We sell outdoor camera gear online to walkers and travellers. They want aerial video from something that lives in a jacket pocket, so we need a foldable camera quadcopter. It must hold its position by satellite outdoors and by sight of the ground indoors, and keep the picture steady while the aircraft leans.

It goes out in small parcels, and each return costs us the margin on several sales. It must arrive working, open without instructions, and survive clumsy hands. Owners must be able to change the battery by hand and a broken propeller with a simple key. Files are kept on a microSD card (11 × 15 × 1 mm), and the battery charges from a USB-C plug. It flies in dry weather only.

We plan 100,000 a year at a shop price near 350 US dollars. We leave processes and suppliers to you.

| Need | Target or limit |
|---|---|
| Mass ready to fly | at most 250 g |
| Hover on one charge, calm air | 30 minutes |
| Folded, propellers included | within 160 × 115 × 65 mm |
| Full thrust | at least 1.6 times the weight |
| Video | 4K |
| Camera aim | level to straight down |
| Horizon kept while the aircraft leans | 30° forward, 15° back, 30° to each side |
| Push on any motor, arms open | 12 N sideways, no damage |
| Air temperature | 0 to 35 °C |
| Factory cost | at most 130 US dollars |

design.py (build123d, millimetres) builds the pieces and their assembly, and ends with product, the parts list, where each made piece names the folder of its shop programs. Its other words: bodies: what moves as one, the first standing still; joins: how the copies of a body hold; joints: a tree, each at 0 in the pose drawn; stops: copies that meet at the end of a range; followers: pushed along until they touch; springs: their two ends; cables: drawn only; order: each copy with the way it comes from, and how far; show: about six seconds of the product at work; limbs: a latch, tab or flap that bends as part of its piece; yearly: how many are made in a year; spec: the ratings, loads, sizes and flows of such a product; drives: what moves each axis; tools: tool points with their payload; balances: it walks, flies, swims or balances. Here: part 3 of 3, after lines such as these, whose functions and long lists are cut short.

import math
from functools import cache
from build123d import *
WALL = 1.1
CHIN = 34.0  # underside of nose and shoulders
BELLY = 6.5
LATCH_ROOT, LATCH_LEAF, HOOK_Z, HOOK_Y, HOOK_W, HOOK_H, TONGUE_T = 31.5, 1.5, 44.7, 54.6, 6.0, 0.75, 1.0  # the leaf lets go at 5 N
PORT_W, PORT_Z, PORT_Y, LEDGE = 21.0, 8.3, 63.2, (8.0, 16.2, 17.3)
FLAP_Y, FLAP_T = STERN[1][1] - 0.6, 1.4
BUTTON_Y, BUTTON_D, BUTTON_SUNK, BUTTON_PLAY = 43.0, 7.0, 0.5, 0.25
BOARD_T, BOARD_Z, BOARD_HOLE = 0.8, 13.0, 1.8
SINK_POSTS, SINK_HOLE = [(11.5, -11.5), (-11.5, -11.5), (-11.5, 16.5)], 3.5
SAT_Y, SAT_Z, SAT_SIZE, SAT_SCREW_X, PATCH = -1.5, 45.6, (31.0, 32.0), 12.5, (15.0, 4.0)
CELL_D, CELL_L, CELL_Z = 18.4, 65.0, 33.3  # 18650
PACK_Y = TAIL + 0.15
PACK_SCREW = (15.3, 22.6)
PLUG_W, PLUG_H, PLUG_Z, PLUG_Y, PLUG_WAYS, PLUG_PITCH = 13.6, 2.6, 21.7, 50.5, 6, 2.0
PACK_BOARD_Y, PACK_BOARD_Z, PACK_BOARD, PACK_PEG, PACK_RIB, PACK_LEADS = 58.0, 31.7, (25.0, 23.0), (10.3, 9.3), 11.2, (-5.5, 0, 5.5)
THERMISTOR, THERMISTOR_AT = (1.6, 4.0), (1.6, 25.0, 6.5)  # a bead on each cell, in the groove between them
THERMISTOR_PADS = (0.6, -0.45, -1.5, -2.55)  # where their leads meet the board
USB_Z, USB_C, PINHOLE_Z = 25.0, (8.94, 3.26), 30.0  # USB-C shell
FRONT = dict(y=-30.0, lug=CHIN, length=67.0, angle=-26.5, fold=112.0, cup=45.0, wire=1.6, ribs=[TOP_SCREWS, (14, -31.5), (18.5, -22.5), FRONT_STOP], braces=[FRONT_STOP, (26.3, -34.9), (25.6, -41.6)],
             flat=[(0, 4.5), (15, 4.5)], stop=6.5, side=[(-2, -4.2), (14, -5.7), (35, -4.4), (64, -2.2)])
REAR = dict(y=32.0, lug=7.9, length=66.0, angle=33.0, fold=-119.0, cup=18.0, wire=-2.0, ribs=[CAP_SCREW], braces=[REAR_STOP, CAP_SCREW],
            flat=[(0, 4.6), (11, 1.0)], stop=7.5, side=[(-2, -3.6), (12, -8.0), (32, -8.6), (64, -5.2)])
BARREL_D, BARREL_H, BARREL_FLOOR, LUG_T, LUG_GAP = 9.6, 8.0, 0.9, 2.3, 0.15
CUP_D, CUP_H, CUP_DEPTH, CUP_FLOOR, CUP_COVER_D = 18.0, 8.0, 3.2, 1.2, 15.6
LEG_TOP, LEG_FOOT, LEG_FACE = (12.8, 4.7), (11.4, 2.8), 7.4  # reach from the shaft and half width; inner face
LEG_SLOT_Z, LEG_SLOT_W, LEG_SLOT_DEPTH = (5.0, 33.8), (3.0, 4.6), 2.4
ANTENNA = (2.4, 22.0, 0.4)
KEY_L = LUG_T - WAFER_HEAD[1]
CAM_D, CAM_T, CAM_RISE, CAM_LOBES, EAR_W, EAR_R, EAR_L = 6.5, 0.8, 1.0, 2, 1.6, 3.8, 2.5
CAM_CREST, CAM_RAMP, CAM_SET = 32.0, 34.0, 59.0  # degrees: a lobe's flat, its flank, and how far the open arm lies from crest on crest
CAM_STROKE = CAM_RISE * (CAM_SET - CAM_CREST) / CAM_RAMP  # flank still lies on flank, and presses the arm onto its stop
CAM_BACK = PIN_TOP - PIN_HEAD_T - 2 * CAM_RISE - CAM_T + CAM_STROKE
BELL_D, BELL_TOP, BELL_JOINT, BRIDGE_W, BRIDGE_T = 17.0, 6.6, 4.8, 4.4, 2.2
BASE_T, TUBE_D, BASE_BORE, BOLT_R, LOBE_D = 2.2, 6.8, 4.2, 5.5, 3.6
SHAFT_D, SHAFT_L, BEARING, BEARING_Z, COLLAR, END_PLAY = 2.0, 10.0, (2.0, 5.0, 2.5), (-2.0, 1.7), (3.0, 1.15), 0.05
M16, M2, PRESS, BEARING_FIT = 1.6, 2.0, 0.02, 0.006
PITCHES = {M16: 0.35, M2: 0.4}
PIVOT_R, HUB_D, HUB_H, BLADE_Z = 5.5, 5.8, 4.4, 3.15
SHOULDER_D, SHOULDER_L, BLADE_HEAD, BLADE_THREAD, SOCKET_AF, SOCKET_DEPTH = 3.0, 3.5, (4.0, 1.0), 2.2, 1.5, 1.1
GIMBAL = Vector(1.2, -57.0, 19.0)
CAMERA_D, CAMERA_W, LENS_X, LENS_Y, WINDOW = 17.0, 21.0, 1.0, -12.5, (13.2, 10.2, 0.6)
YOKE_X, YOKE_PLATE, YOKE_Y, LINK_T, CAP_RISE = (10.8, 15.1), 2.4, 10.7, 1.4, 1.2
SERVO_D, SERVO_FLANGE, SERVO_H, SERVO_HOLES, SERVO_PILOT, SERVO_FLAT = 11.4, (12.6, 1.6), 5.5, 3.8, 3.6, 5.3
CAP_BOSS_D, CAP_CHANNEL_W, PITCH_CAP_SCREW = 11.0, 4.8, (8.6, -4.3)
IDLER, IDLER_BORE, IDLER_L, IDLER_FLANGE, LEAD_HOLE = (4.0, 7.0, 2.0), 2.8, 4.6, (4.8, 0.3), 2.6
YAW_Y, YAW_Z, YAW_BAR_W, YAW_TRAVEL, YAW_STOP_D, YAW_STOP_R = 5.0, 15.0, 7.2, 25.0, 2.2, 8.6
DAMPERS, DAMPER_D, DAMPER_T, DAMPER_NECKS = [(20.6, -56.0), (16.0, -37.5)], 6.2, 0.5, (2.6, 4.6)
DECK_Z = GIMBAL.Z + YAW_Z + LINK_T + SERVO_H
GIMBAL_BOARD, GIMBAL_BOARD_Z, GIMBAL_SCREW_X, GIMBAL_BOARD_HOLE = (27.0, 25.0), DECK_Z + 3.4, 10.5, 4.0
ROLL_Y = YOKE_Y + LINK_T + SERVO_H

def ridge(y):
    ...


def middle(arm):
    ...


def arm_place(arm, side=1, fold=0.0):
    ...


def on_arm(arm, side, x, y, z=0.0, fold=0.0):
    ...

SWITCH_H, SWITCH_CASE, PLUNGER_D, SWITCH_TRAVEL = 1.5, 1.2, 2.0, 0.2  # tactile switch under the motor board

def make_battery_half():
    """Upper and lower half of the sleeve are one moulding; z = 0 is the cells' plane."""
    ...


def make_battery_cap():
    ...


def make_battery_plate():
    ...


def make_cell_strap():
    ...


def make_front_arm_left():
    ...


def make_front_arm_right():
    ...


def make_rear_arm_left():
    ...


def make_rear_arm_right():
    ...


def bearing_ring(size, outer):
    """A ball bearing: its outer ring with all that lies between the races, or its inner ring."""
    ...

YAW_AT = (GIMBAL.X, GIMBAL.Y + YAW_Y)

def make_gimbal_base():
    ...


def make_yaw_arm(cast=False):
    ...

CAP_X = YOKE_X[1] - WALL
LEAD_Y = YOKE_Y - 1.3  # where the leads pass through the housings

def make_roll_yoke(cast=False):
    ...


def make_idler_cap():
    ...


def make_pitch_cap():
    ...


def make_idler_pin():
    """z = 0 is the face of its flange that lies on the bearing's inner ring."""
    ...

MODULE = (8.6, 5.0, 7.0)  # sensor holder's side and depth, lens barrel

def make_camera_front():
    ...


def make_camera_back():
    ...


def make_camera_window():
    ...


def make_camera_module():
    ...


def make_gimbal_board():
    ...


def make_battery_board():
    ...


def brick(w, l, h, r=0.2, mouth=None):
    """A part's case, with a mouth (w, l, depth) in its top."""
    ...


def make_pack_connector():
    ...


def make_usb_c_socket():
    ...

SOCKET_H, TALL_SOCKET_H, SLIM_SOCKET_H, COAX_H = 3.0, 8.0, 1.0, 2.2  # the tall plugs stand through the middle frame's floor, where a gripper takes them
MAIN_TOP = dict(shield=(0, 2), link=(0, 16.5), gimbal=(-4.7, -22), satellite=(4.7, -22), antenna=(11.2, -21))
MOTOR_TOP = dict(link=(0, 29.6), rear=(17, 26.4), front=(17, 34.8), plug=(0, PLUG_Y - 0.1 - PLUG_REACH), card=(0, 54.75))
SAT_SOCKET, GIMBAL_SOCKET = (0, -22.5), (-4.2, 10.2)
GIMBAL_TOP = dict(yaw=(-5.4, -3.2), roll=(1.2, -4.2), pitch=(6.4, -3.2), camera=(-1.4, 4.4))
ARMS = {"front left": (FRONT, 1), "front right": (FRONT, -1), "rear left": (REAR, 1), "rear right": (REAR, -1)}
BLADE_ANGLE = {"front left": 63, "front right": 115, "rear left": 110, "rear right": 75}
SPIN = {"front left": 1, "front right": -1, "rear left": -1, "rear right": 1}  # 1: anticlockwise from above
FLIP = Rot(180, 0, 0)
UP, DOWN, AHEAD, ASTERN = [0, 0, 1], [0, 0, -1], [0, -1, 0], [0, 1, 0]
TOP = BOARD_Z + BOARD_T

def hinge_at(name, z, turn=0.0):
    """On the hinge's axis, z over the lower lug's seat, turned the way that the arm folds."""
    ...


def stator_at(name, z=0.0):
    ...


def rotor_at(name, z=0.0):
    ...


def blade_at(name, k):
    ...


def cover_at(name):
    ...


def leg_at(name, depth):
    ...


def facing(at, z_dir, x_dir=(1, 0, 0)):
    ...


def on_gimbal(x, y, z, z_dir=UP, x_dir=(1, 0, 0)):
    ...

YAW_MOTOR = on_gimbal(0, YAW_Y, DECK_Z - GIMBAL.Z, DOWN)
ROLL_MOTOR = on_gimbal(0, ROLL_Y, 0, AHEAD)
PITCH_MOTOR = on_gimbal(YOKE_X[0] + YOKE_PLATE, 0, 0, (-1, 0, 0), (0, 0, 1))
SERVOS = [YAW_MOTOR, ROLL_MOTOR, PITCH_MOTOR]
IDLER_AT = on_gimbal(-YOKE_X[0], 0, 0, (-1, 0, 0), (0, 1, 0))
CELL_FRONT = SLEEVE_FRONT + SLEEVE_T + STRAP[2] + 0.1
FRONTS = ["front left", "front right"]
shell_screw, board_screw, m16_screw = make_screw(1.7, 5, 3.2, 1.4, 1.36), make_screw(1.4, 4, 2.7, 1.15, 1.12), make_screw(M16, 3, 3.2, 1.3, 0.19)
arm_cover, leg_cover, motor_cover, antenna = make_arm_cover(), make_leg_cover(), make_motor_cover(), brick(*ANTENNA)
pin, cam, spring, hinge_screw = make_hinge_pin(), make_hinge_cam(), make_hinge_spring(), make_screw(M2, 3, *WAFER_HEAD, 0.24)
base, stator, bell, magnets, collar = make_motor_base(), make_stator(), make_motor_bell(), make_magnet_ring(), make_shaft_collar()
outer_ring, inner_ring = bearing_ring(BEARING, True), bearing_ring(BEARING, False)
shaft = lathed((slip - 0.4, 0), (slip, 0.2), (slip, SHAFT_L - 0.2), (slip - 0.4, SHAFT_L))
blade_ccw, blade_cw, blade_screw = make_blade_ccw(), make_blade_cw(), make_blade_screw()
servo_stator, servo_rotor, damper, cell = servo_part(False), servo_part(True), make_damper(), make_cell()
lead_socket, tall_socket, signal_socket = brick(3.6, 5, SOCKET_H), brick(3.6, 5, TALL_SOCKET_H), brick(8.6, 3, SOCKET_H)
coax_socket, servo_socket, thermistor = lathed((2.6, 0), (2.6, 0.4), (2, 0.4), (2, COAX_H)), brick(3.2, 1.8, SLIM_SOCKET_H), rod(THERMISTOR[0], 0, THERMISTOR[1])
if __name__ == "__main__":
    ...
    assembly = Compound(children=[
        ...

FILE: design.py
        *[facing((s * PACK_SCREW[0], PACK_Y, PACK_SCREW[1]), AHEAD) * board_screw for s in (1, -1)],  # Board screw
        on_gimbal(YOKE_X[1], *PITCH_CAP_SCREW, (1, 0, 0), (0, 1, 0)) * board_screw,  # Board screw-12
        arm_place(FRONT, 1) * make_front_arm_left(),  # Front left arm-1
        arm_place(FRONT, -1) * make_front_arm_right(),  # Front right arm-1
        arm_place(REAR, 1) * make_rear_arm_left(),  # Rear left arm-1
        arm_place(REAR, -1) * make_rear_arm_right(),  # Rear right arm-1
        *[cover_at(n) * arm_cover for n in ARMS],  # Arm cover
        *[stator_at(n, -CUP_H) * motor_cover for n in ARMS],  # Motor cover
        *[leg_at(n, 0) * leg_cover for n in FRONTS],  # Leg cover
        *[leg_at(n, LEG_SLOT_DEPTH - ANTENNA[2]) * Pos(0, 20, 0) * antenna for n in FRONTS],  # Antenna
        *[hinge_at(n, CAM_BACK) * cam for n in ARMS],  # Hinge cam
        *[hinge_at(n, BARREL_FLOOR) * spring for n in ARMS],  # Hinge spring
        *[hinge_at(n, 0, CAM_SET) * pin for n in ARMS],  # Hinge pin
        *[hinge_at(n, -KEY_L) * FLIP * hinge_screw for n in ARMS],  # Hinge screw
        *[stator_at(n) * base for n in ARMS],  # Motor base
        *[stator_at(n) * stator for n in ARMS],  # Stator
        *[stator_at(n, z) * outer_ring for n in ARMS for z in BEARING_Z],  # Bearing outer ring
        *[stator_at(n, z) * inner_ring for n in ARMS for z in BEARING_Z],  # Bearing inner ring
        *[rotor_at(n, BELL_TOP - SHAFT_L + 0.2) * shaft for n in ARMS],  # Motor shaft
        *[rotor_at(n, BEARING_Z[0] - END_PLAY - COLLAR[1]) * collar for n in ARMS],  # Shaft collar
        *[rotor_at(n) * bell for n in ARMS],  # Motor bell
        *[rotor_at(n) * magnets for n in ARMS],  # Magnet ring
        *[stator_at(n, -CUP_DEPTH - CUP_FLOOR) * Rot(0, 0, 120 * k) * Pos(BOLT_R, 0, 0) * FLIP * m16_screw for n in ARMS for k in range(3)],  # Machine screw
        *[blade_at(n, k) * blade_ccw for n in ARMS if SPIN[n] > 0 for k in (0, 1)],  # Anticlockwise blade
        *[blade_at(n, k) * blade_cw for n in ARMS if SPIN[n] < 0 for k in (0, 1)],  # Clockwise blade
        *[blade_at(n, k) * blade_screw for n in ARMS for k in (0, 1)],  # Blade screw
        *[Pos(s * x, y, CHIN + WALL) * damper for x, y in DAMPERS for s in (1, -1)],  # Damper
        Pos() * make_gimbal_base(),  # Gimbal base-1
        Pos(0, YAW_AT[1], GIMBAL_BOARD_Z) * make_gimbal_board(),  # Gimbal board-1
        Pos(GIMBAL_SOCKET[0], YAW_AT[1] + GIMBAL_SOCKET[1], GIMBAL_BOARD_Z) * FLIP * signal_socket,  # Signal socket-6
        *[Pos(0, YAW_AT[1], GIMBAL_BOARD_Z + BOARD_T) * Pos(GIMBAL_TOP[k]) * servo_socket for k in ("yaw", "roll", "pitch")],  # Servo socket
        Pos(0, YAW_AT[1], GIMBAL_BOARD_Z + BOARD_T) * Pos(GIMBAL_TOP["camera"]) * brick(4.6, 1.8, SLIM_SOCKET_H),  # Camera socket-1
        *[place * servo_stator for place in SERVOS],  # Gimbal stator
        YAW_MOTOR * servo_rotor,  # Gimbal rotor-1
        ROLL_MOTOR * Rot(0, 0, 90) * servo_rotor,  # Gimbal rotor-2
        PITCH_MOTOR * servo_rotor,  # Gimbal rotor-3
        Pos(GIMBAL) * make_yaw_arm(),  # Yaw arm-1
        Pos(GIMBAL) * make_roll_yoke(),  # Roll yoke-1
        *[on_gimbal(s * SERVO_HOLES, YAW_Y, DECK_Z + LINK_T - GIMBAL.Z) * m16_screw for s in (1, -1)],  # Machine screw
        *[on_gimbal(s * SERVO_HOLES, YAW_Y, YAW_Z, DOWN) * m16_screw for s in (1, -1)],  # Machine screw
        *[on_gimbal(s * SERVO_HOLES, ROLL_Y + LINK_T, 0, ASTERN) * m16_screw for s in (1, -1)],  # Machine screw
        *[on_gimbal(0, YOKE_Y, s * SERVO_HOLES, AHEAD) * m16_screw for s in (1, -1)],  # Machine screw
        *[Pos(*at, TOP) * m16_screw for at in SINK_POSTS],  # Machine screw
        on_gimbal(CAP_X, 0, 0, (1, 0, 0), (0, 1, 0)) * make_pitch_cap(),  # Pitch cap-1
        on_gimbal(-CAP_X, 0, 0, (-1, 0, 0), (0, 1, 0)) * make_idler_cap(),  # Idler cap-1
        IDLER_AT * bearing_ring(IDLER, True),  # Idler outer ring-1
        IDLER_AT * bearing_ring(IDLER, False),  # Idler inner ring-1
        IDLER_AT * Pos(0, 0, IDLER[2]) * make_idler_pin(),  # Idler pin-1
        Pos(GIMBAL) * make_camera_front(),  # Camera front-1
        Pos(GIMBAL) * make_camera_back(),  # Camera back-1
        Pos(GIMBAL) * make_camera_module(),  # Camera module-1
        Pos(GIMBAL) * make_camera_window(),  # Camera window-1
        *[Pos(0, 0, CELL_Z) * Rot(0, a, 0) * make_battery_half() for a in (0, 180)],  # Battery half
        facing((CELL_D / 2, CELL_FRONT, CELL_Z), ASTERN) * cell,  # Cell-1
        facing((-CELL_D / 2, CELL_FRONT + CELL_L, CELL_Z), AHEAD) * cell,  # Cell-2
        facing((0, CELL_FRONT, CELL_Z), AHEAD) * make_cell_strap(),  # Cell strap-1
        *[facing((s * THERMISTOR_AT[0], THERMISTOR_AT[1], CELL_Z + THERMISTOR_AT[2]), AHEAD) * thermistor for s in (1, -1)],  # Cell thermistor
        Pos() * make_battery_plate(),  # Battery plate-1
        Pos() * make_battery_cap(),  # Battery cap-1
        facing((0, PACK_BOARD_Y, PACK_BOARD_Z), ASTERN, (-1, 0, 0)) * make_battery_board(),  # Battery board-1
        facing((0, PACK_BOARD_Y, PLUG_Z), AHEAD) * make_pack_connector(),  # Pack connector-1
        facing((0, PACK_BOARD_Y + BOARD_T, USB_Z), ASTERN) * make_usb_c_socket(),  # USB-C socket-1
    ])

# ---------------------------------------------------------------- the product

WHITE, BLACK, GREY, GREY_PAINT = "#eceeed plastic", "#141414 plastic", "#404143 plastic", "#404143 paint"


def made(name, material, finish, **more):
    return {name: {"folder": name.lower().replace(" ", "_"), "material": material, "finish": finish, **more}}


def bought(name, what, finish=None, grams=None, **more):
    return {name: {"bought": what, **({"finish": finish, "grams": grams} if finish else {}), **more}}


def copies(name, *numbers):
    return [f"{name}-{k}" for k in numbers]


def thread(start, end, male=False, d=M16):
    return {"male": male, "d": d, "pitch": PITCHES[d], "from": list(start), "to": list(end)}


ROTOR_MOTOR = "frameless brushless motor 1403, 12 wound teeth, 14 magnets, 7.4 V 3 A, 2700 rpm/V"
GIMBAL_MOTOR = "brushless gimbal motor 12 x 5.5, 7.4 V 0.3 A, hollow shaft, ball bearings, Hall angle sensors"
TACTILE_SWITCH = "tactile switch 4 x 3, 2.5 N, 12 V 50 mA"
ROTOR_BEARING, IDLER_BEARING = "ball bearing MR52ZZ 2 x 5 x 2.5", "ball bearing MR74 4 x 7 x 2"
pieces = {}
for entry in [
    *(made(n, "PC-ABS", WHITE) for n in ("Top shell", "Middle frame", "Belly shell", "Left hinge cap", "Right hinge cap", "Power button")),
    made("Battery latch", "PC-ABS", WHITE, flexible=True),
    made("Nose grille", "PA6", BLACK), *(made(n, "PC-ABS", BLACK) for n in ("Vent insert", "Gimbal base")),
    made("Light strip", "PC", "#1c1f21 plastic"), made("Port flap", "TPU", WHITE), made("Damper", "silicone", "#222222 rubber"),
    *(made(n, "PA6-GF30", WHITE) for n in ("Front left arm", "Front right arm", "Rear left arm", "Rear right arm", "Arm cover", "Leg cover", "Motor cover")),
    *(made(n, "PA6-GF30", "#323435 plastic") for n in ("Anticlockwise blade", "Clockwise blade")),
    made("Hinge cam", "acetal (POM)", BLACK), made("Hinge spring", "spring steel", "spring steel"),
    made("Hinge pin", "stainless steel 304", "stainless steel", threads=[thread((0, 0, -KEY_L), (0, 0, 2), d=M2)]),
    made("Heat sink", "aluminium A380", "aluminium"),
    made("Motor base", "aluminium A380", "aluminium", threads=[thread((x, y, -CUP_DEPTH), (x, y, BASE_T - CUP_DEPTH)) for x, y, _ in (p.position for p in PolarLocations(BOLT_R, 3))]),
    made("Motor bell", "aluminium A380", "aluminium", threads=[thread((s * PIVOT_R, 0, BELL_TOP), (s * PIVOT_R, 0, BELL_TOP - BRIDGE_T), d=M2) for s in (1, -1)]),
    made("Shaft collar", "brass C360", "brass"), made("Idler pin", "brass C360", "brass"),
    made("Blade screw", "bolt steel 23MnB4", "blackened steel", threads=[thread((0, 0, 0), (0, 0, -BLADE_THREAD), True, M2)]),
    *(made(n, "aluminium A380", GREY_PAINT) for n in ("Yaw arm", "Roll yoke")),
    *(made(n, "PC-ABS", GREY) for n in ("Pitch cap", "Idler cap", "Camera front", "Camera back")),
    *(made(n, "PC-ABS V0", WHITE) for n in ("Battery half", "Battery plate", "Battery cap")),
    made("Cell strap", "nickel silver", "nickel"),
    *(made(n, "FR4", "green") for n in ("Main board", "Motor board", "Satellite board", "Gimbal board", "Battery board")),
    # Machine, hinge and blade screws carry a thread-locking patch
    bought("Shell screw", "TAPPING 1.7x5"), bought("Board screw", "TAPPING 1.4x4"), bought("Machine screw", "ISO7045 M1.6x3"),
    bought("Hinge screw", "wafer head screw M2 x 3, head 5 x 0.5, cross recess", "zinc steel", 0.13, threads=[thread((0, 0, 0), (0, 0, -3), True, M2)]),
    bought("Cell", "CELL 18650 3 Ah 15 A", "#3f8f6b plastic", 48), bought("Cell thermistor", "NTC thermistor 100k, epoxy bead with leads", BLACK, 0.03),
    bought("Motor shaft", "hardened and ground shaft 2 g5 x 10", "steel", 0.24),
    bought("Stator", ROTOR_MOTOR, "copper", 2.6), bought("Magnet ring", ROTOR_MOTOR, "steel", 1.7),
    bought("Bearing outer ring", ROTOR_BEARING, "steel", 0.14), bought("Bearing inner ring", ROTOR_BEARING, "steel", 0.05),
    bought("Idler outer ring", IDLER_BEARING, "steel", 0.16), bought("Idler inner ring", IDLER_BEARING, "steel", 0.07),
    bought("Gimbal stator", GIMBAL_MOTOR, GREY_PAINT, 1.3, threads=[thread((s * SERVO_HOLES, 0, 0), (s * SERVO_HOLES, 0, SERVO_FLANGE[1])) for s in (1, -1)]),
    bought("Gimbal rotor", GIMBAL_MOTOR, GREY_PAINT, 1.2, threads=[thread((s * SERVO_HOLES, 0, SERVO_H), (s * SERVO_HOLES, 0, SERVO_H - 1.7)) for s in (1, -1)]),
    bought("Camera module", "camera module 12 MP, 1/2.6 inch, f/2.0 3.54 mm lens, with inertial sensor, 3.3 V", BLACK, 2.2),
    bought("Camera window", "coated cover glass 13.2 x 10.2 x 0.6", "#23282b glass", 0.17, material="glass"),
    bought("Antenna", "printed strip antenna 5.8 GHz with coaxial lead", BLACK, 0.06), bought("Patch antenna", "ceramic GNSS patch antenna 15 x 15 x 4", "#c9a98a plastic", 3.6),
    bought("Video processor", "video processor with stacked memory, BGA 12 x 12, 2 W", BLACK, 0.5), bought("Thermal pad", "silicone thermal pad 11 x 11 x 0.6", "#7fa8d9 rubber", 0.2, material="silicone"),
    bought("Downward camera", "optical flow camera module 3.3 V", BLACK, 0.3), bought("Range sensor", "infrared time-of-flight sensor VL53L1", BLACK, 0.03),
    bought("Shield can", "RF shield can 20 x 20 x 2", "tin", 0.9), bought("Antenna socket", "U.FL coaxial socket with its plug", "gold", 0.03),
    bought("Signal socket", "keyed wire-to-board socket with its plug, 14 ways, 0.5 pitch", "#e8e2d0 plastic", 0.12),
    bought("Motor socket", "keyed wire-to-board socket with its plug, 3 ways, 1.5 pitch, 4 A", "#e8e2d0 plastic", 0.1),
    bought("Tall motor socket", "keyed upright wire-to-board socket with its long plug, 3 ways, 1.5 pitch, 4 A", "#e8e2d0 plastic", 0.2),
    bought("Servo socket", "keyed two-row socket with its slim plug, 8 ways, 0.5 pitch, 0.5 A", BLACK, 0.02),  # the slim plugs pass through the hollow shafts end first
    bought("Camera socket", "keyed two-row socket with its slim plug, 14 ways, 0.5 pitch, 0.5 A", BLACK, 0.03),
    bought("Battery plug", "battery blade plug, 6 ways, 2 mm pitch, 7 A a blade", BLACK, 0.9), bought("Pack connector", "battery blade socket, 6 ways, 2 mm pitch, 7 A a blade", BLACK, 0.6),
    bought("Card socket", "push-push microSD card socket 14 x 14.5 x 1.8", "steel", 0.4), bought("Micro USB socket", "micro USB B socket", "steel", 0.25), bought("USB-C socket", "USB-C socket, upright, 3 A", "steel", 0.5),
    bought("Link switch", "slide switch, side-actuated, 12 V 50 mA", BLACK, 0.08),
    bought("Power switch", TACTILE_SWITCH, "steel", 0.04), bought("Switch plunger", TACTILE_SWITCH, BLACK, 0.01),
]:
    pieces |= entry

MOTOR_SOCKETS, LEAD_SOCKETS = [*copies("Motor socket", 1, 2), *copies("Tall motor socket", 1, 2)], [*copies("Servo socket", 1, 2, 3), "Camera socket-1"]
bodies = {"frame": ["Middle frame-1"]}

joins = [["Nose grille-1", "Middle frame-1", "glue"], ["Vent insert-1", "Top shell-1", "glue"], ["Light strip-1", "Top shell-1", "glue"], ["Battery latch-1", "Top shell-1", "glue"],
         ["Top shell-1", "Middle frame-1", "snap"], ["Port flap-1", "Belly shell-1", "press"], ["Power button-1", "Belly shell-1", "glue"],
         ["Thermal pad-1", "Heat sink-1", "glue"],  # it is only tacky, and squeezed by a sixth
         *([c, "Main board-1", "solder"] for c in ["Video processor-1", "Downward camera-1", "Range sensor-1", "Shield can-1", *copies("Antenna socket", 1, 2), *copies("Signal socket", 1, 2, 3)]),
         *([c, "Motor board-1", "solder"] for c in ["Signal socket-4", *MOTOR_SOCKETS, "Battery plug-1", "Card socket-1", "Micro USB socket-1", "Link switch-1", "Power switch-1"]),
         ["Patch antenna-1", "Satellite board-1", "solder"], ["Signal socket-5", "Satellite board-1", "solder"], *([c, "Gimbal board-1", "solder"] for c in ["Signal socket-6", *LEAD_SOCKETS]),
         ["Gimbal stator-3", "Roll yoke-1", "glue"], ["Idler outer ring-1", "Roll yoke-1", "glue"], ["Idler cap-1", "Roll yoke-1", "glue"],
         ["Camera front-1", "Camera back-1", "glue"], ["Camera module-1", "Camera front-1", "glue"], ["Camera window-1", "Camera front-1", "glue"],
         ["Gimbal rotor-3", "Camera back-1", "glue"], ["Idler pin-1", "Camera back-1", "glue"], ["Idler pin-1", "Idler inner ring-1", "press"],
         ["Battery half-1", "Battery half-2", "weld"],  # by ultrasound, in a nest, on an energy director that isn't drawn
         *([c, "Battery plate-1", "glue"] for c in ("Battery half-1", "Battery half-2", "Battery cap-1")),
         *([c, "Battery half-2", "glue"] for c in copies("Cell", 1, 2)), *(["Cell strap-1", c, "weld"] for c in copies("Cell", 1, 2)),
         *([f"Cell thermistor-{k}", f"Cell-{k}", "glue"] for k in (1, 2)), ["Pack connector-1", "Battery board-1", "solder"], ["USB-C socket-1", "Battery board-1", "solder"]]
joints, drives, stops, followers, springs, arm_steps, blade_steps = [], [], [], [], [], {}, []


def put(names, way=None, travel=20):
    return {"put": [names] if isinstance(names, str) else names, **({"from": list(way), "travel": travel} if way else {})}


def group(name, *steps):
    return {"group": name, "steps": list(steps)}


def folded(name):
    """Rotor and blades turned so that both blades lie along the folded arm."""
    arm, side = ARMS[name]
    along = arm_place(arm, side).orientation.Z
    rotor, first, second = STOWED[name]
    return {f"{name} rotor": (along + rotor - BLADE_ANGLE[name]) % 360, f"{name} blade 1": first, f"{name} blade 2": second}


STOWED = {"front left": (90, 90, -90), "front right": (90, 90, -90), "rear left": (45, 118, -65), "rear right": (-45, -118, 65)}
BLADE_SWING = (-131.3, 137.8)  # until a blade meets its twin's hub
for k, (name, (arm, side)) in enumerate(ARMS.items(), 1):
    shell, link = "Middle frame-1" if arm is FRONT else "Belly shell-1", f"{name.capitalize()} arm-1"
    first = sum(SPIN[n] == SPIN[name] for n in list(ARMS)[:k - 1]) * 2 + 1
    blades = copies("Anticlockwise blade" if SPIN[name] > 0 else "Clockwise blade", first, first + 1)
    outer, inner, screws = (copies(n, 2 * k - 1, 2 * k) for n in ("Bearing outer ring", "Bearing inner ring", "Blade screw"))
    motor_screws = copies("Machine screw", 3 * k - 2, 3 * k - 1, 3 * k)
    base_, stator_, bell_, ring_, shaft_, collar_, cover_, lid_, spring_, pin_, cam_ = (f"{n}-{k}" for n in (
        "Motor base", "Stator", "Motor bell", "Magnet ring", "Motor shaft", "Shaft collar", "Arm cover", "Motor cover", "Hinge spring", "Hinge pin", "Hinge cam"))
    in_leg = [f"Antenna-{k}", f"Leg cover-{k}"] * (arm is FRONT)
    bodies |= {f"{name} arm": [link, cover_, lid_, spring_, base_, stator_, *outer, *motor_screws, *in_leg], f"{name} cam": [cam_],
               f"{name} rotor": [bell_, ring_, shaft_, collar_, *inner, *screws], f"{name} blade 1": blades[:1], f"{name} blade 2": blades[1:]}
    joins += [*([c, link, "glue"] for c in [cover_, lid_, *in_leg]), [stator_, base_, "glue"], *([c, base_, "press"] for c in outer),
              *([c, shaft_, "press"] for c in (bell_, collar_)), [ring_, bell_, "glue"]]
    after = folded(name)
    if arm is FRONT:
        behind = name.replace("front", "rear")
        after |= folded(behind) | {f"{behind} fold": REAR["fold"]}
    joints += [{"name": f"{name} fold", "type": "hinge", "on": "frame", "moves": f"{name} arm", "at": list(arm_place(arm, side).position), "axis": [0, 0, side],
                "range": sorted([0, arm["fold"]]), "after": after, "holds_by": [cam_, pin_], "lifted": True},
               {"name": f"{name} cam", "type": "slide", "on": f"{name} arm", "moves": f"{name} cam", "at": list(hinge_at(name, CAM_BACK).position), "axis": UP, "range": [-CAM_STROKE, CAM_RISE - CAM_STROKE]},
               {"name": f"{name} rotor", "type": "hinge", "on": f"{name} arm", "moves": f"{name} rotor", "at": list(rotor_at(name).position), "axis": UP},
               *({"name": f"{name} blade {n + 1}", "type": "hinge", "on": f"{name} rotor", "moves": f"{name} blade {n + 1}", "at": list(blade_at(name, n).position), "axis": UP,
                  "range": sorted(SPIN[name] * a for a in BLADE_SWING), "holds_by": "load"} for n in (0, 1))]
    stops += [{"joint": f"{name} fold", "at": at, "between": [link, shell]} for at in (0, arm["fold"])]
    followers.append({"joint": f"{name} cam", "between": [cam_, pin_], "toward": 1})
    springs.append({"copy": spring_, "from": [f"{name} cam", list(hinge_at(name, CAM_BACK).position)], "to": [f"{name} arm", list(hinge_at(name, BARREL_FLOOR).position)]})
    drives.append({"joint": f"{name} rotor", "by": [stator_, ring_], "rated": 0.007, "peak": 0.0105, "speed": 83000, "brake": False})
    flat_way, inward = list((cover_at(name) * Pos(0, 0, -1)).position - cover_at(name).position), list(on_arm(arm, side, 0, 0) - on_arm(arm, side, 1, 0))
    arm_steps[name] = [
        group(f"{name} bell", put(bell_), put(shaft_, DOWN), put(ring_, DOWN)),
        group(f"{name} motor", put(base_), put([outer[0], inner[0]], DOWN), put([outer[1], inner[1]], UP), put(stator_, UP), put(f"@{name} bell", UP), put(collar_, DOWN)),
        group(f"{name} arm", put(link), put(f"@{name} motor", UP), put(motor_screws, DOWN, 6), put(lid_, DOWN, 40), *(put(c, inward, 8) for c in in_leg), put(cover_, flat_way, 10)),
        put(f"@{name} arm", UP, 50), put(spring_, UP), put(cam_, UP), put(pin_, UP), put(f"Hinge screw-{k}", DOWN, 6)]
    blade_steps += [put(blades, UP), put(screws, UP)]

bodies |= {"yaw arm": ["Yaw arm-1", "Gimbal rotor-1", "Gimbal stator-2", *copies("Machine screw", 15, 16, 17, 18)],
           "roll yoke": ["Roll yoke-1", "Gimbal rotor-2", "Gimbal stator-3", "Pitch cap-1", "Idler cap-1", "Idler outer ring-1", *copies("Machine screw", 19, 20), "Board screw-12"],
           "camera": ["Camera front-1", "Camera back-1", "Camera module-1", "Camera window-1", "Gimbal rotor-3", "Idler pin-1", "Idler inner ring-1"],
           "battery": [*copies("Battery half", 1, 2), *copies("Cell", 1, 2), "Cell strap-1", "Battery plate-1", "Battery cap-1", "Battery board-1", "Pack connector-1", "USB-C socket-1",
                       *copies("Board screw", 10, 11), *copies("Cell thermistor", 1, 2)],
           "switch plunger": ["Switch plunger-1"]}
LATCH_PRESS, LATCH_BEND, BUTTON_BEND = 2.9, LATCH_ROOT + 2, 10.5
joints += [{"name": "yaw", "type": "hinge", "on": "frame", "moves": "yaw arm", "at": list(YAW_MOTOR.position), "axis": UP, "range": [-YAW_TRAVEL, YAW_TRAVEL]},
           {"name": "roll", "type": "hinge", "on": "yaw arm", "moves": "roll yoke", "at": list(ROLL_MOTOR.position), "axis": ASTERN, "range": [-35, 35]},
           {"name": "pitch", "type": "hinge", "on": "roll yoke", "moves": "camera", "at": list(GIMBAL), "axis": [-1, 0, 0], "range": [-110, 45]},  # it is aimed from -90 to 10, and takes out the aircraft's tilt besides
           {"name": "battery", "type": "slide", "on": "frame", "moves": "battery", "at": [0, PACK_Y, CELL_Z], "axis": ASTERN, "range": [0, 72], "comes_out": True,
            "after": {"latch": LATCH_PRESS}, "holds_by": ["Battery latch-1", "Battery plate-1"]},
           {"name": "power switch", "type": "slide", "on": "frame", "moves": "switch plunger", "at": [0, BUTTON_Y, BOARD_Z - SWITCH_H], "axis": UP, "range": [0, SWITCH_TRAVEL]}]
stops += [{"joint": "yaw", "at": s * YAW_TRAVEL, "between": ["Yaw arm-1", "Gimbal base-1"]} for s in (1, -1)]
followers.append({"joint": "power switch", "between": ["Switch plunger-1", "power button"], "toward": -1})
drives += [{"joint": j, "by": [f"Gimbal stator-{k}", f"Gimbal rotor-{k}"], "rated": 0.001, "peak": 0.002, "speed": 100, "brake": False} for k, j in enumerate(("yaw", "roll", "pitch"), 1)]
limbs = [{"name": "latch", "of": "Battery latch-1", "box": [[-10, LATCH_BEND, 40], [10, 56, 56]], "at": [0, LATCH_BEND, ridge(LATCH_BEND) - 1.35 - LATCH_LEAF / 2], "axis": [-1, 0, 0], "range": [0, LATCH_PRESS]},
         {"name": "power button", "of": "Power button-1", "box": [[-5, -5, 5], [BUTTON_BEND, 5, 13]], "at": [BUTTON_BEND, 0, BELLY + 1.5 * WALL], "axis": ASTERN, "range": [0, 2.2]},
         {"name": "port flap", "of": "Port flap-1", "box": [[-11, FLAP_Y - FLAP_T - 0.1, 7], [11, 67, 20]], "at": [0, FLAP_Y + 0.3, PORT_Z - 1.5], "axis": [-1, 0, 0], "range": [0, 125]}]

order = [
    put("Belly shell-1"), put("Power button-1", UP), put("Port flap-1", ASTERN),
    group("main board", put("Main board-1"), put(["Video processor-1", "Downward camera-1", "Range sensor-1"], DOWN),
          put(["Shield can-1", *copies("Antenna socket", 1, 2), *copies("Signal socket", 1, 2, 3)], UP), put("Thermal pad-1", DOWN), put("Heat sink-1", DOWN), put(copies("Machine screw", 21, 22, 23), UP)),
    group("motor board", put("Motor board-1"), put(["Signal socket-4", *MOTOR_SOCKETS, "Card socket-1"], UP), put("Battery plug-1", UP),
          put(["Micro USB socket-1", "Link switch-1"], DOWN), put(["Power switch-1", "Switch plunger-1"], DOWN)),
    {"put": ["@motor board"], "path": [[0, -1.6, 0], [0, 0, 25]]}, put("@main board", UP), put(copies("Board screw", 1, 2, 3, 4, 5), UP),
    *arm_steps["rear left"], *arm_steps["rear right"], put(["Left hinge cap-1", "Right hinge cap-1"], UP), put(copies("Shell screw", 5, 6), UP),
    put("Middle frame-1", UP, 40), put(copies("Shell screw", 1, 2, 3, 4), UP, 30), *arm_steps["front left"], *arm_steps["front right"],
    group("camera", put("Camera front-1"), put("Camera window-1", AHEAD), put("Camera module-1", ASTERN), put("Camera back-1", ASTERN)),
    group("gimbal", put("Yaw arm-1"), put(["Gimbal stator-1", "Gimbal rotor-1"], UP), put(copies("Machine screw", 15, 16), DOWN, 5),
          put(["Gimbal stator-2", "Gimbal rotor-2"], AHEAD), put(copies("Machine screw", 17, 18), ASTERN), put("Roll yoke-1", AHEAD), put(copies("Machine screw", 19, 20), AHEAD),
          put("@camera", AHEAD, 30), put(["Gimbal stator-3", "Gimbal rotor-3"], [1, 0, 0]), put(["Idler outer ring-1", "Idler inner ring-1"], [-1, 0, 0]), put("Idler pin-1", [-1, 0, 0]),
          put("Pitch cap-1", [1, 0, 0]), put("Board screw-12", [1, 0, 0]), put("Idler cap-1", [-1, 0, 0]), put("Gimbal base-1", UP), put(copies("Machine screw", 13, 14), UP),
          group("gimbal board", put("Gimbal board-1"), put("Signal socket-6", DOWN), put(LEAD_SOCKETS, UP)), put("@gimbal board", UP), put(copies("Board screw", 8, 9), UP)),
    put(copies("Damper", 1, 2, 3, 4), UP), put("@gimbal", UP, 45), put("Nose grille-1", UP),
    group("satellite board", put("Satellite board-1"), put("Patch antenna-1", UP), put("Signal socket-5", DOWN)),
    group("top shell", put("Top shell-1"), put(["Light strip-1", "Vent insert-1"], DOWN), put("Battery latch-1", DOWN), put("@satellite board", DOWN), put(copies("Board screw", 6, 7), DOWN)),
    put("@top shell", UP, 30), put(copies("Shell screw", 7, 8), DOWN, 10), *blade_steps,
    group("battery board", put("Battery board-1"), put("Pack connector-1", AHEAD), put("USB-C socket-1", ASTERN)),
    group("cells", put("Cell strap-1"), put("Cell-1", ASTERN), put("Cell-2", ASTERN), put(copies("Cell thermistor", 1, 2), UP)),
    group("battery", put("Battery half-2"), put("@cells", UP), put("Battery half-1", UP), put("Battery plate-1", ASTERN), put("@battery board", ASTERN), put("Battery cap-1", ASTERN),
          put(copies("Board screw", 10, 11), AHEAD, 8)),
    put("@battery", ASTERN, 80)]


def lead(d, finish, *runs):
    """A cable through runs of (body, point, ...); a point may be paired with its direction, else the neighbours give it."""
    spots = [(body, *(p if isinstance(p[0], (tuple, list, Vector)) else (p, None))) for body, *points in runs for p in (q if isinstance(q, tuple) else tuple(q) for q in points)]
    at = [Vector(p) for _, p, _ in spots]
    steps = [b - a for a, b in zip(at, at[1:])]
    ways = [a.normalized() * b.length + b.normalized() * a.length for a, b in zip(steps[:1] + steps, steps + steps[-1:])]
    return {"d": d, "finish": finish, "through": [[body, [round(v, 2) for v in p], [round(v, 3) for v in Vector(given or way).normalized()]] for (body, _, given), p, way in zip(spots, at, ways)]}


def three_cores(cable):
    """Three wires of a cable's size that follow its way side by side."""
    cores, across, reach = [[], [], []], Vector(0, 0, 1), 0.58 * cable["d"]
    for body, at, way in cable["through"]:
        along = Vector(way)
        across = (across - along * across.dot(along)).normalized()
        for k, core in enumerate(cores):
            core.append([body, [round(v, 2) for v in Vector(at) + across.rotate(Axis((0, 0, 0), along), 120 * k) * reach], way])
    return [cable | {"through": core} for core in cores]


LEAD_OUT = (-2, 3)  # the way in which a lead leaves its arm's channel; from there it runs free into the body


def motor_lead(name):
    arm, side = ARMS[name]
    p, m = lambda *q: on_arm(arm, side, *q), lambda x, y, z: (side * x, y, z)
    out = p(*LEAD_OUT) - p(0, 0)
    length, y, z = arm["length"], arm["wire"], arm["cup"] - middle(arm) - 2.1
    if arm is FRONT:
        x, y1 = MOTOR_TOP["front"]
        inside = [p(30, 1, 1.3), p(18, 0.5, 1.3), (p(10.3, 2.8, 1.3), out)]
        body = [(m(22, -19.5, 40.4), m(-1, 1, -0.3)), (m(21, -12, 38.5), ASTERN), (m(21, 22, 38.5), ASTERN), m(21.1, 31.5, 34.5), m(20.3, y1 - 0.4, 28.4), (m(x, y1, TOP + TALL_SOCKET_H), DOWN)]
    else:
        x, y1 = MOTOR_TOP["rear"]
        inside = [p(30, -2.4, 1.3), p(18, -2.4, 1.3), (p(10, -0.7, 1.2), out)]
        body = [(m(26.5, 25.9, TOP + 1.6), m(-3, 2, 0)), (m(x + 1.8, y1, TOP + 1.6), m(-1, 0, 0))]
    return lead(0.7, "black rubber", (f"{name} arm", p(length - 5.2, y * 0.6, z + 0.6), p(length - 9, y, z), p(length - 16, y, z - 0.4), *inside), ("frame", *body))


def antenna_lead(name):
    arm, side = ARMS[name]
    p, m = lambda *q: on_arm(arm, side, *q), lambda x, y, z: (side * x, y, z)
    leg_x, floor, (x, y) = arm["length"] + LEG_FACE, -middle(arm), MAIN_TOP["antenna"]
    return lead(0.7, "white rubber", (f"{name} arm", (p(leg_x + 1.65, 0, floor + 28.9), UP), (p(leg_x - 0.8, 0, floor + 33.9), UP), (p(leg_x - 0.8, 0, floor + 36.2), UP),
                                      (p(leg_x - 3.2, 0, floor + 38.6), p(0, 0) - p(1, 0)), p(62, 1.3, -1.7), p(51, 1.4, -1.6), p(30, 1, -1.3), p(18, 0.5, -1.3),
                                      (p(10.3, 2.8, -1.3), p(*LEAD_OUT) - p(0, 0))),
                ("frame", m(20, -21, 38.4), m(x + 1.5, y, 32), (m(x, y, 22), DOWN), (m(x, y, TOP + COAX_H), DOWN)))


def plugged(name, dx, dy):
    """A lead's last points: up through the gimbal board's hole, and over to its socket."""
    foot = Vector(YAW_AT[0] + dx, YAW_AT[1] + dy, GIMBAL_BOARD_Z - 0.1)
    top = Vector(GIMBAL_TOP[name][0], YAW_AT[1] + GIMBAL_TOP[name][1], GIMBAL_BOARD_Z + BOARD_T + SLIM_SOCKET_H + 0.2)
    way = Vector(top.X - foot.X, top.Y - foot.Y).normalized()
    return (foot, UP), (foot + (way + Vector(UP)) * (top.Z - foot.Z), way), (top, way)


def gimbal_lead(start, dx, dz):
    """From the camera, or the pitch or roll motor, through the hollow shafts up to the gimbal board."""
    g = lambda x, y, z, way: (GIMBAL + Vector(x, y, z), way)
    out, r, back, left, right = CAP_X - 0.42, 2.3, ROLL_Y + LINK_T + 0.9, (1, 0, 0), (-1, 0, 0)
    s = -1 if start == "camera" else 1
    inward = left if s < 0 else right
    yoke = [g(s * out, LEAD_Y - r, 0, ASTERN), g(s * (out - r), LEAD_Y, 0, inward), g(dx + s * r, LEAD_Y + 0.1, 0, inward), g(dx, LEAD_Y + 0.1 + r, 0, ASTERN)]
    rise = [g(dx, back, YAW_Z - 3.2 - r + dz, UP), g(dx, back - r, YAW_Z - 3.2 + dz, AHEAD), g(dx, YAW_Y + r + dz, YAW_Z - 2.9 + dz, AHEAD), g(dx, YAW_Y + dz, YAW_Z - 2.9 + r + dz, UP)]
    end = ("frame", *plugged(start, dx, dz))
    shaft = [g(dx, back - r, 0, ASTERN), g(dx, back, r, UP)]
    runs = {"camera": [("camera", g(LENS_X - MODULE[0] / 2, 0, 0, right), g(r - out, 0, 0, right)), ("roll yoke", g(-out, r, 0, ASTERN), *yoke), ("yaw arm", *shaft, *rise)],
            "pitch": [("roll yoke", g(out - 0.4, 2.5, 0, (0.2, 1, 0)), *yoke), ("yaw arm", *shaft, *rise)],
            "roll": [("yaw arm", g(dx, back - r - 0.1, 1.0, ASTERN), g(dx, back + 0.6, r + 1.8, UP), *rise)]}[start]
    return lead(0.6, "black rubber", *runs, end)


def satellite_lead(radius=3.4, turns=3, points=36):
    """It lies in loose coils, 50 longer than its way: it is plugged in, and pulled out, with the top shell lifted."""
    start, end = Vector(SAT_SOCKET[0], SAT_Y + SAT_SOCKET[1], SAT_Z - SOCKET_H), Vector(*MAIN_TOP["satellite"], TOP + SOCKET_H)
    chord, drop = Vector(end.X - start.X, end.Y - start.Y), start.Z - end.Z
    centre = start + chord / 2 + chord.normalized().cross(Vector(UP)) * math.sqrt(radius ** 2 - chord.length ** 2 / 4)
    sweep, spots = -2 * math.asin(chord.length / 2 / radius) - math.tau * turns, []
    for share in (k / points for k in range(points + 1)):  # it leaves each plug straight, and winds fastest half-way
        spoke = (start - centre).rotate(Axis.Z, math.degrees(sweep * (share - math.sin(math.tau * share) / math.tau)))
        spots.append((centre + spoke + Vector(DOWN) * drop * share, Vector(UP).cross(spoke) * sweep * (1 - math.cos(math.tau * share)) + Vector(DOWN) * drop))
    return lead(1.0, "black rubber", ("frame", *spots))


def thermistor_lead(k):
    x, y, z = THERMISTOR_AT
    x = (x if k < 2 else -x) + (-0.4 if k % 2 else 0.4)
    return lead(0.4, "white rubber", ("battery", *(((u, v, CELL_Z + z), ASTERN) for u, v in ((x, y), (x, PACK_Y - 5), (THERMISTOR_PADS[k], PACK_Y), (THERMISTOR_PADS[k], PACK_BOARD_Y)))))


def pack_lead(x, finish):
    """From a cell's end to the battery board; it is soldered to a tab that is welded to the cell"""
    return lead(1.2, finish, ("battery", ((x + math.copysign(1.0, x), CELL_FRONT + CELL_L, CELL_Z), ASTERN), ((x, PACK_BOARD_Y, CELL_Z), ASTERN)))


# Rails. Pack: two 3 Ah cells in series, 7.2 V (6 to 8.4), 5 A mean and 13 A peak, through the battery board's 15 A fuse and protection switches to the blade plug.
#   Its charger takes 5 V 2 A from USB-C, gives 1 A and balances the cells. One cell's thermistor goes to the charger, the other's over the plug to the motor board.
#   VBAT on the motor board: four sensorless three-phase bridges, three wires to each rotor motor. A 10 milliohm shunt under each bridge limits it to 3 A,
#     which give 10.5 mN m, 13,900 rpm and 1.2 N. The sum of the four currents corrects the compass.
#   VSYS, 1.3 A: VBAT behind the motor board's load switch. The button under the tail closes it, the controller holds it, and a long press lets it go:
#     then every rail below is dead and the bridges sleep. That is the stop button too; there are no brakes.
#   VSYS on the motor board: a step-down converter to 3.3 V (0.2 A) for its controller, the lamps and the card.
#   VSYS over the board link to the main board: a step-down converter to 3.3 V (1.3 A), and from there another to 1.8 V (1.1 A) for the video processor.
#     3.3 V: flight controller, inertial unit, barometer, flash, radio (coaxial leads to the leg antennas), downward camera, range sensor; satellite board by its harness.
#     The video processor takes the camera's two MIPI lanes from the gimbal harness, and serves card and USB (over the board link) and radio.
#   VSYS by the gimbal harness to the gimbal board: three drivers, 0.3 A each, and a step-down converter to 3.3 V (0.25 A) for controller, Hall sensors and camera.
#     Each motor's lead brings two Hall signals to analogue inputs; the camera's lead brings its inertial sensor's I2C bus to the gimbal's controller.
#   Each harness, and each taped bundle of fine coaxial wires through the gimbal's hollow shafts, is drawn as one cable
SOCKET_TOP = TOP + SOCKET_H
cables = [*(core for name in ARMS for core in three_cores(motor_lead(name))), *map(antenna_lead, FRONTS), gimbal_lead("camera", -0.35, -0.3), gimbal_lead("pitch", 0.35, -0.3), gimbal_lead("roll", 0, 0.35),
          lead(0.6, "black rubber", ("frame", ((YAW_AT[0] - 1.1, YAW_AT[1], DECK_Z), UP), *plugged("yaw", -1.1, 0))),
          lead(1.0, "black rubber", ("frame", ((GIMBAL_SOCKET[0], YAW_AT[1] + GIMBAL_SOCKET[1], GIMBAL_BOARD_Z - SOCKET_H), DOWN), ((GIMBAL_SOCKET[0], -38.3, 38), ASTERN),
                                     ((-8.5, -30, 40.5), (-0.5, 1, 0)), ((-9.5, -23, 35), (0.2, 0.2, -1)), ((*MAIN_TOP["gimbal"], 25), DOWN), ((*MAIN_TOP["gimbal"], SOCKET_TOP), DOWN))),
          satellite_lead(), *map(thermistor_lead, range(4)),
          lead(1.0, "black rubber", ("frame", ((MAIN_TOP["link"][0], MAIN_TOP["link"][1] + 1.5, TOP + 2), ASTERN), ((MOTOR_TOP["link"][0], MOTOR_TOP["link"][1] - 1.5, TOP + 2), ASTERN))),
          pack_lead(PACK_LEADS[2], "red rubber"), pack_lead(PACK_LEADS[0], "black rubber"),
          lead(0.6, "blue rubber", ("battery", ((0, CELL_FRONT, CELL_Z + 2), (0, 1, 0.5)), ((0, CELL_FRONT + 7, CELL_Z + 4), ASTERN), ((0, 48, CELL_Z + 4), ASTERN), ((0, PACK_Y, CELL_Z + 0.4), ASTERN), ((0, PACK_BOARD_Y, CELL_Z + 0.4), ASTERN)))]


def spun(turns):
    return {f"{n} rotor": SPIN[n] * 360 * turns for n in ARMS}


show = [{"move": spun(3) | {"pitch": -90}, "seconds": 1.2, "steady": True}, {"move": spun(6) | {"pitch": 25, "yaw": 20, "roll": 30}, "seconds": 1.2, "steady": True},
        {"move": spun(9) | {"pitch": -30, "yaw": -20, "roll": -30}, "seconds": 1.2, "steady": True}, {"move": spun(11) | {"pitch": 0, "yaw": 0, "roll": 0}, "seconds": 0.8, "steady": True},
        {"move": {j: v + spun(11).get(j, 0) for n in ARMS for j, v in folded(n).items()}, "seconds": 0.6},
        {"move": {f"{n} fold": REAR["fold"] for n in ARMS if n not in FRONTS}, "seconds": 0.8}, {"move": {f"{n} fold": FRONT["fold"] for n in FRONTS}, "seconds": 0.8}]

product = {"name": "Folding camera quadcopter", "yearly": 100000, "pieces": pieces, "bodies": bodies, "joins": joins, "joints": joints, "stops": stops, "followers": followers,
           "springs": springs, "limbs": limbs, "drives": drives, "cables": cables, "order": order, "show": show, "balances": True,
           "tools": [{"on": "Camera window-1", "at": list(GIMBAL + Vector(LENS_X, LENS_Y, 0)), "payload_kg": 0}],
           "spec": {"grams": 250, "volts": 7.2, "watts": 35, "run_hours": 0.5, "loads": [{"on": f"Motor bell-{k}", "newtons": 1.3, "way": UP} for k in (1, 2, 3, 4)]}}
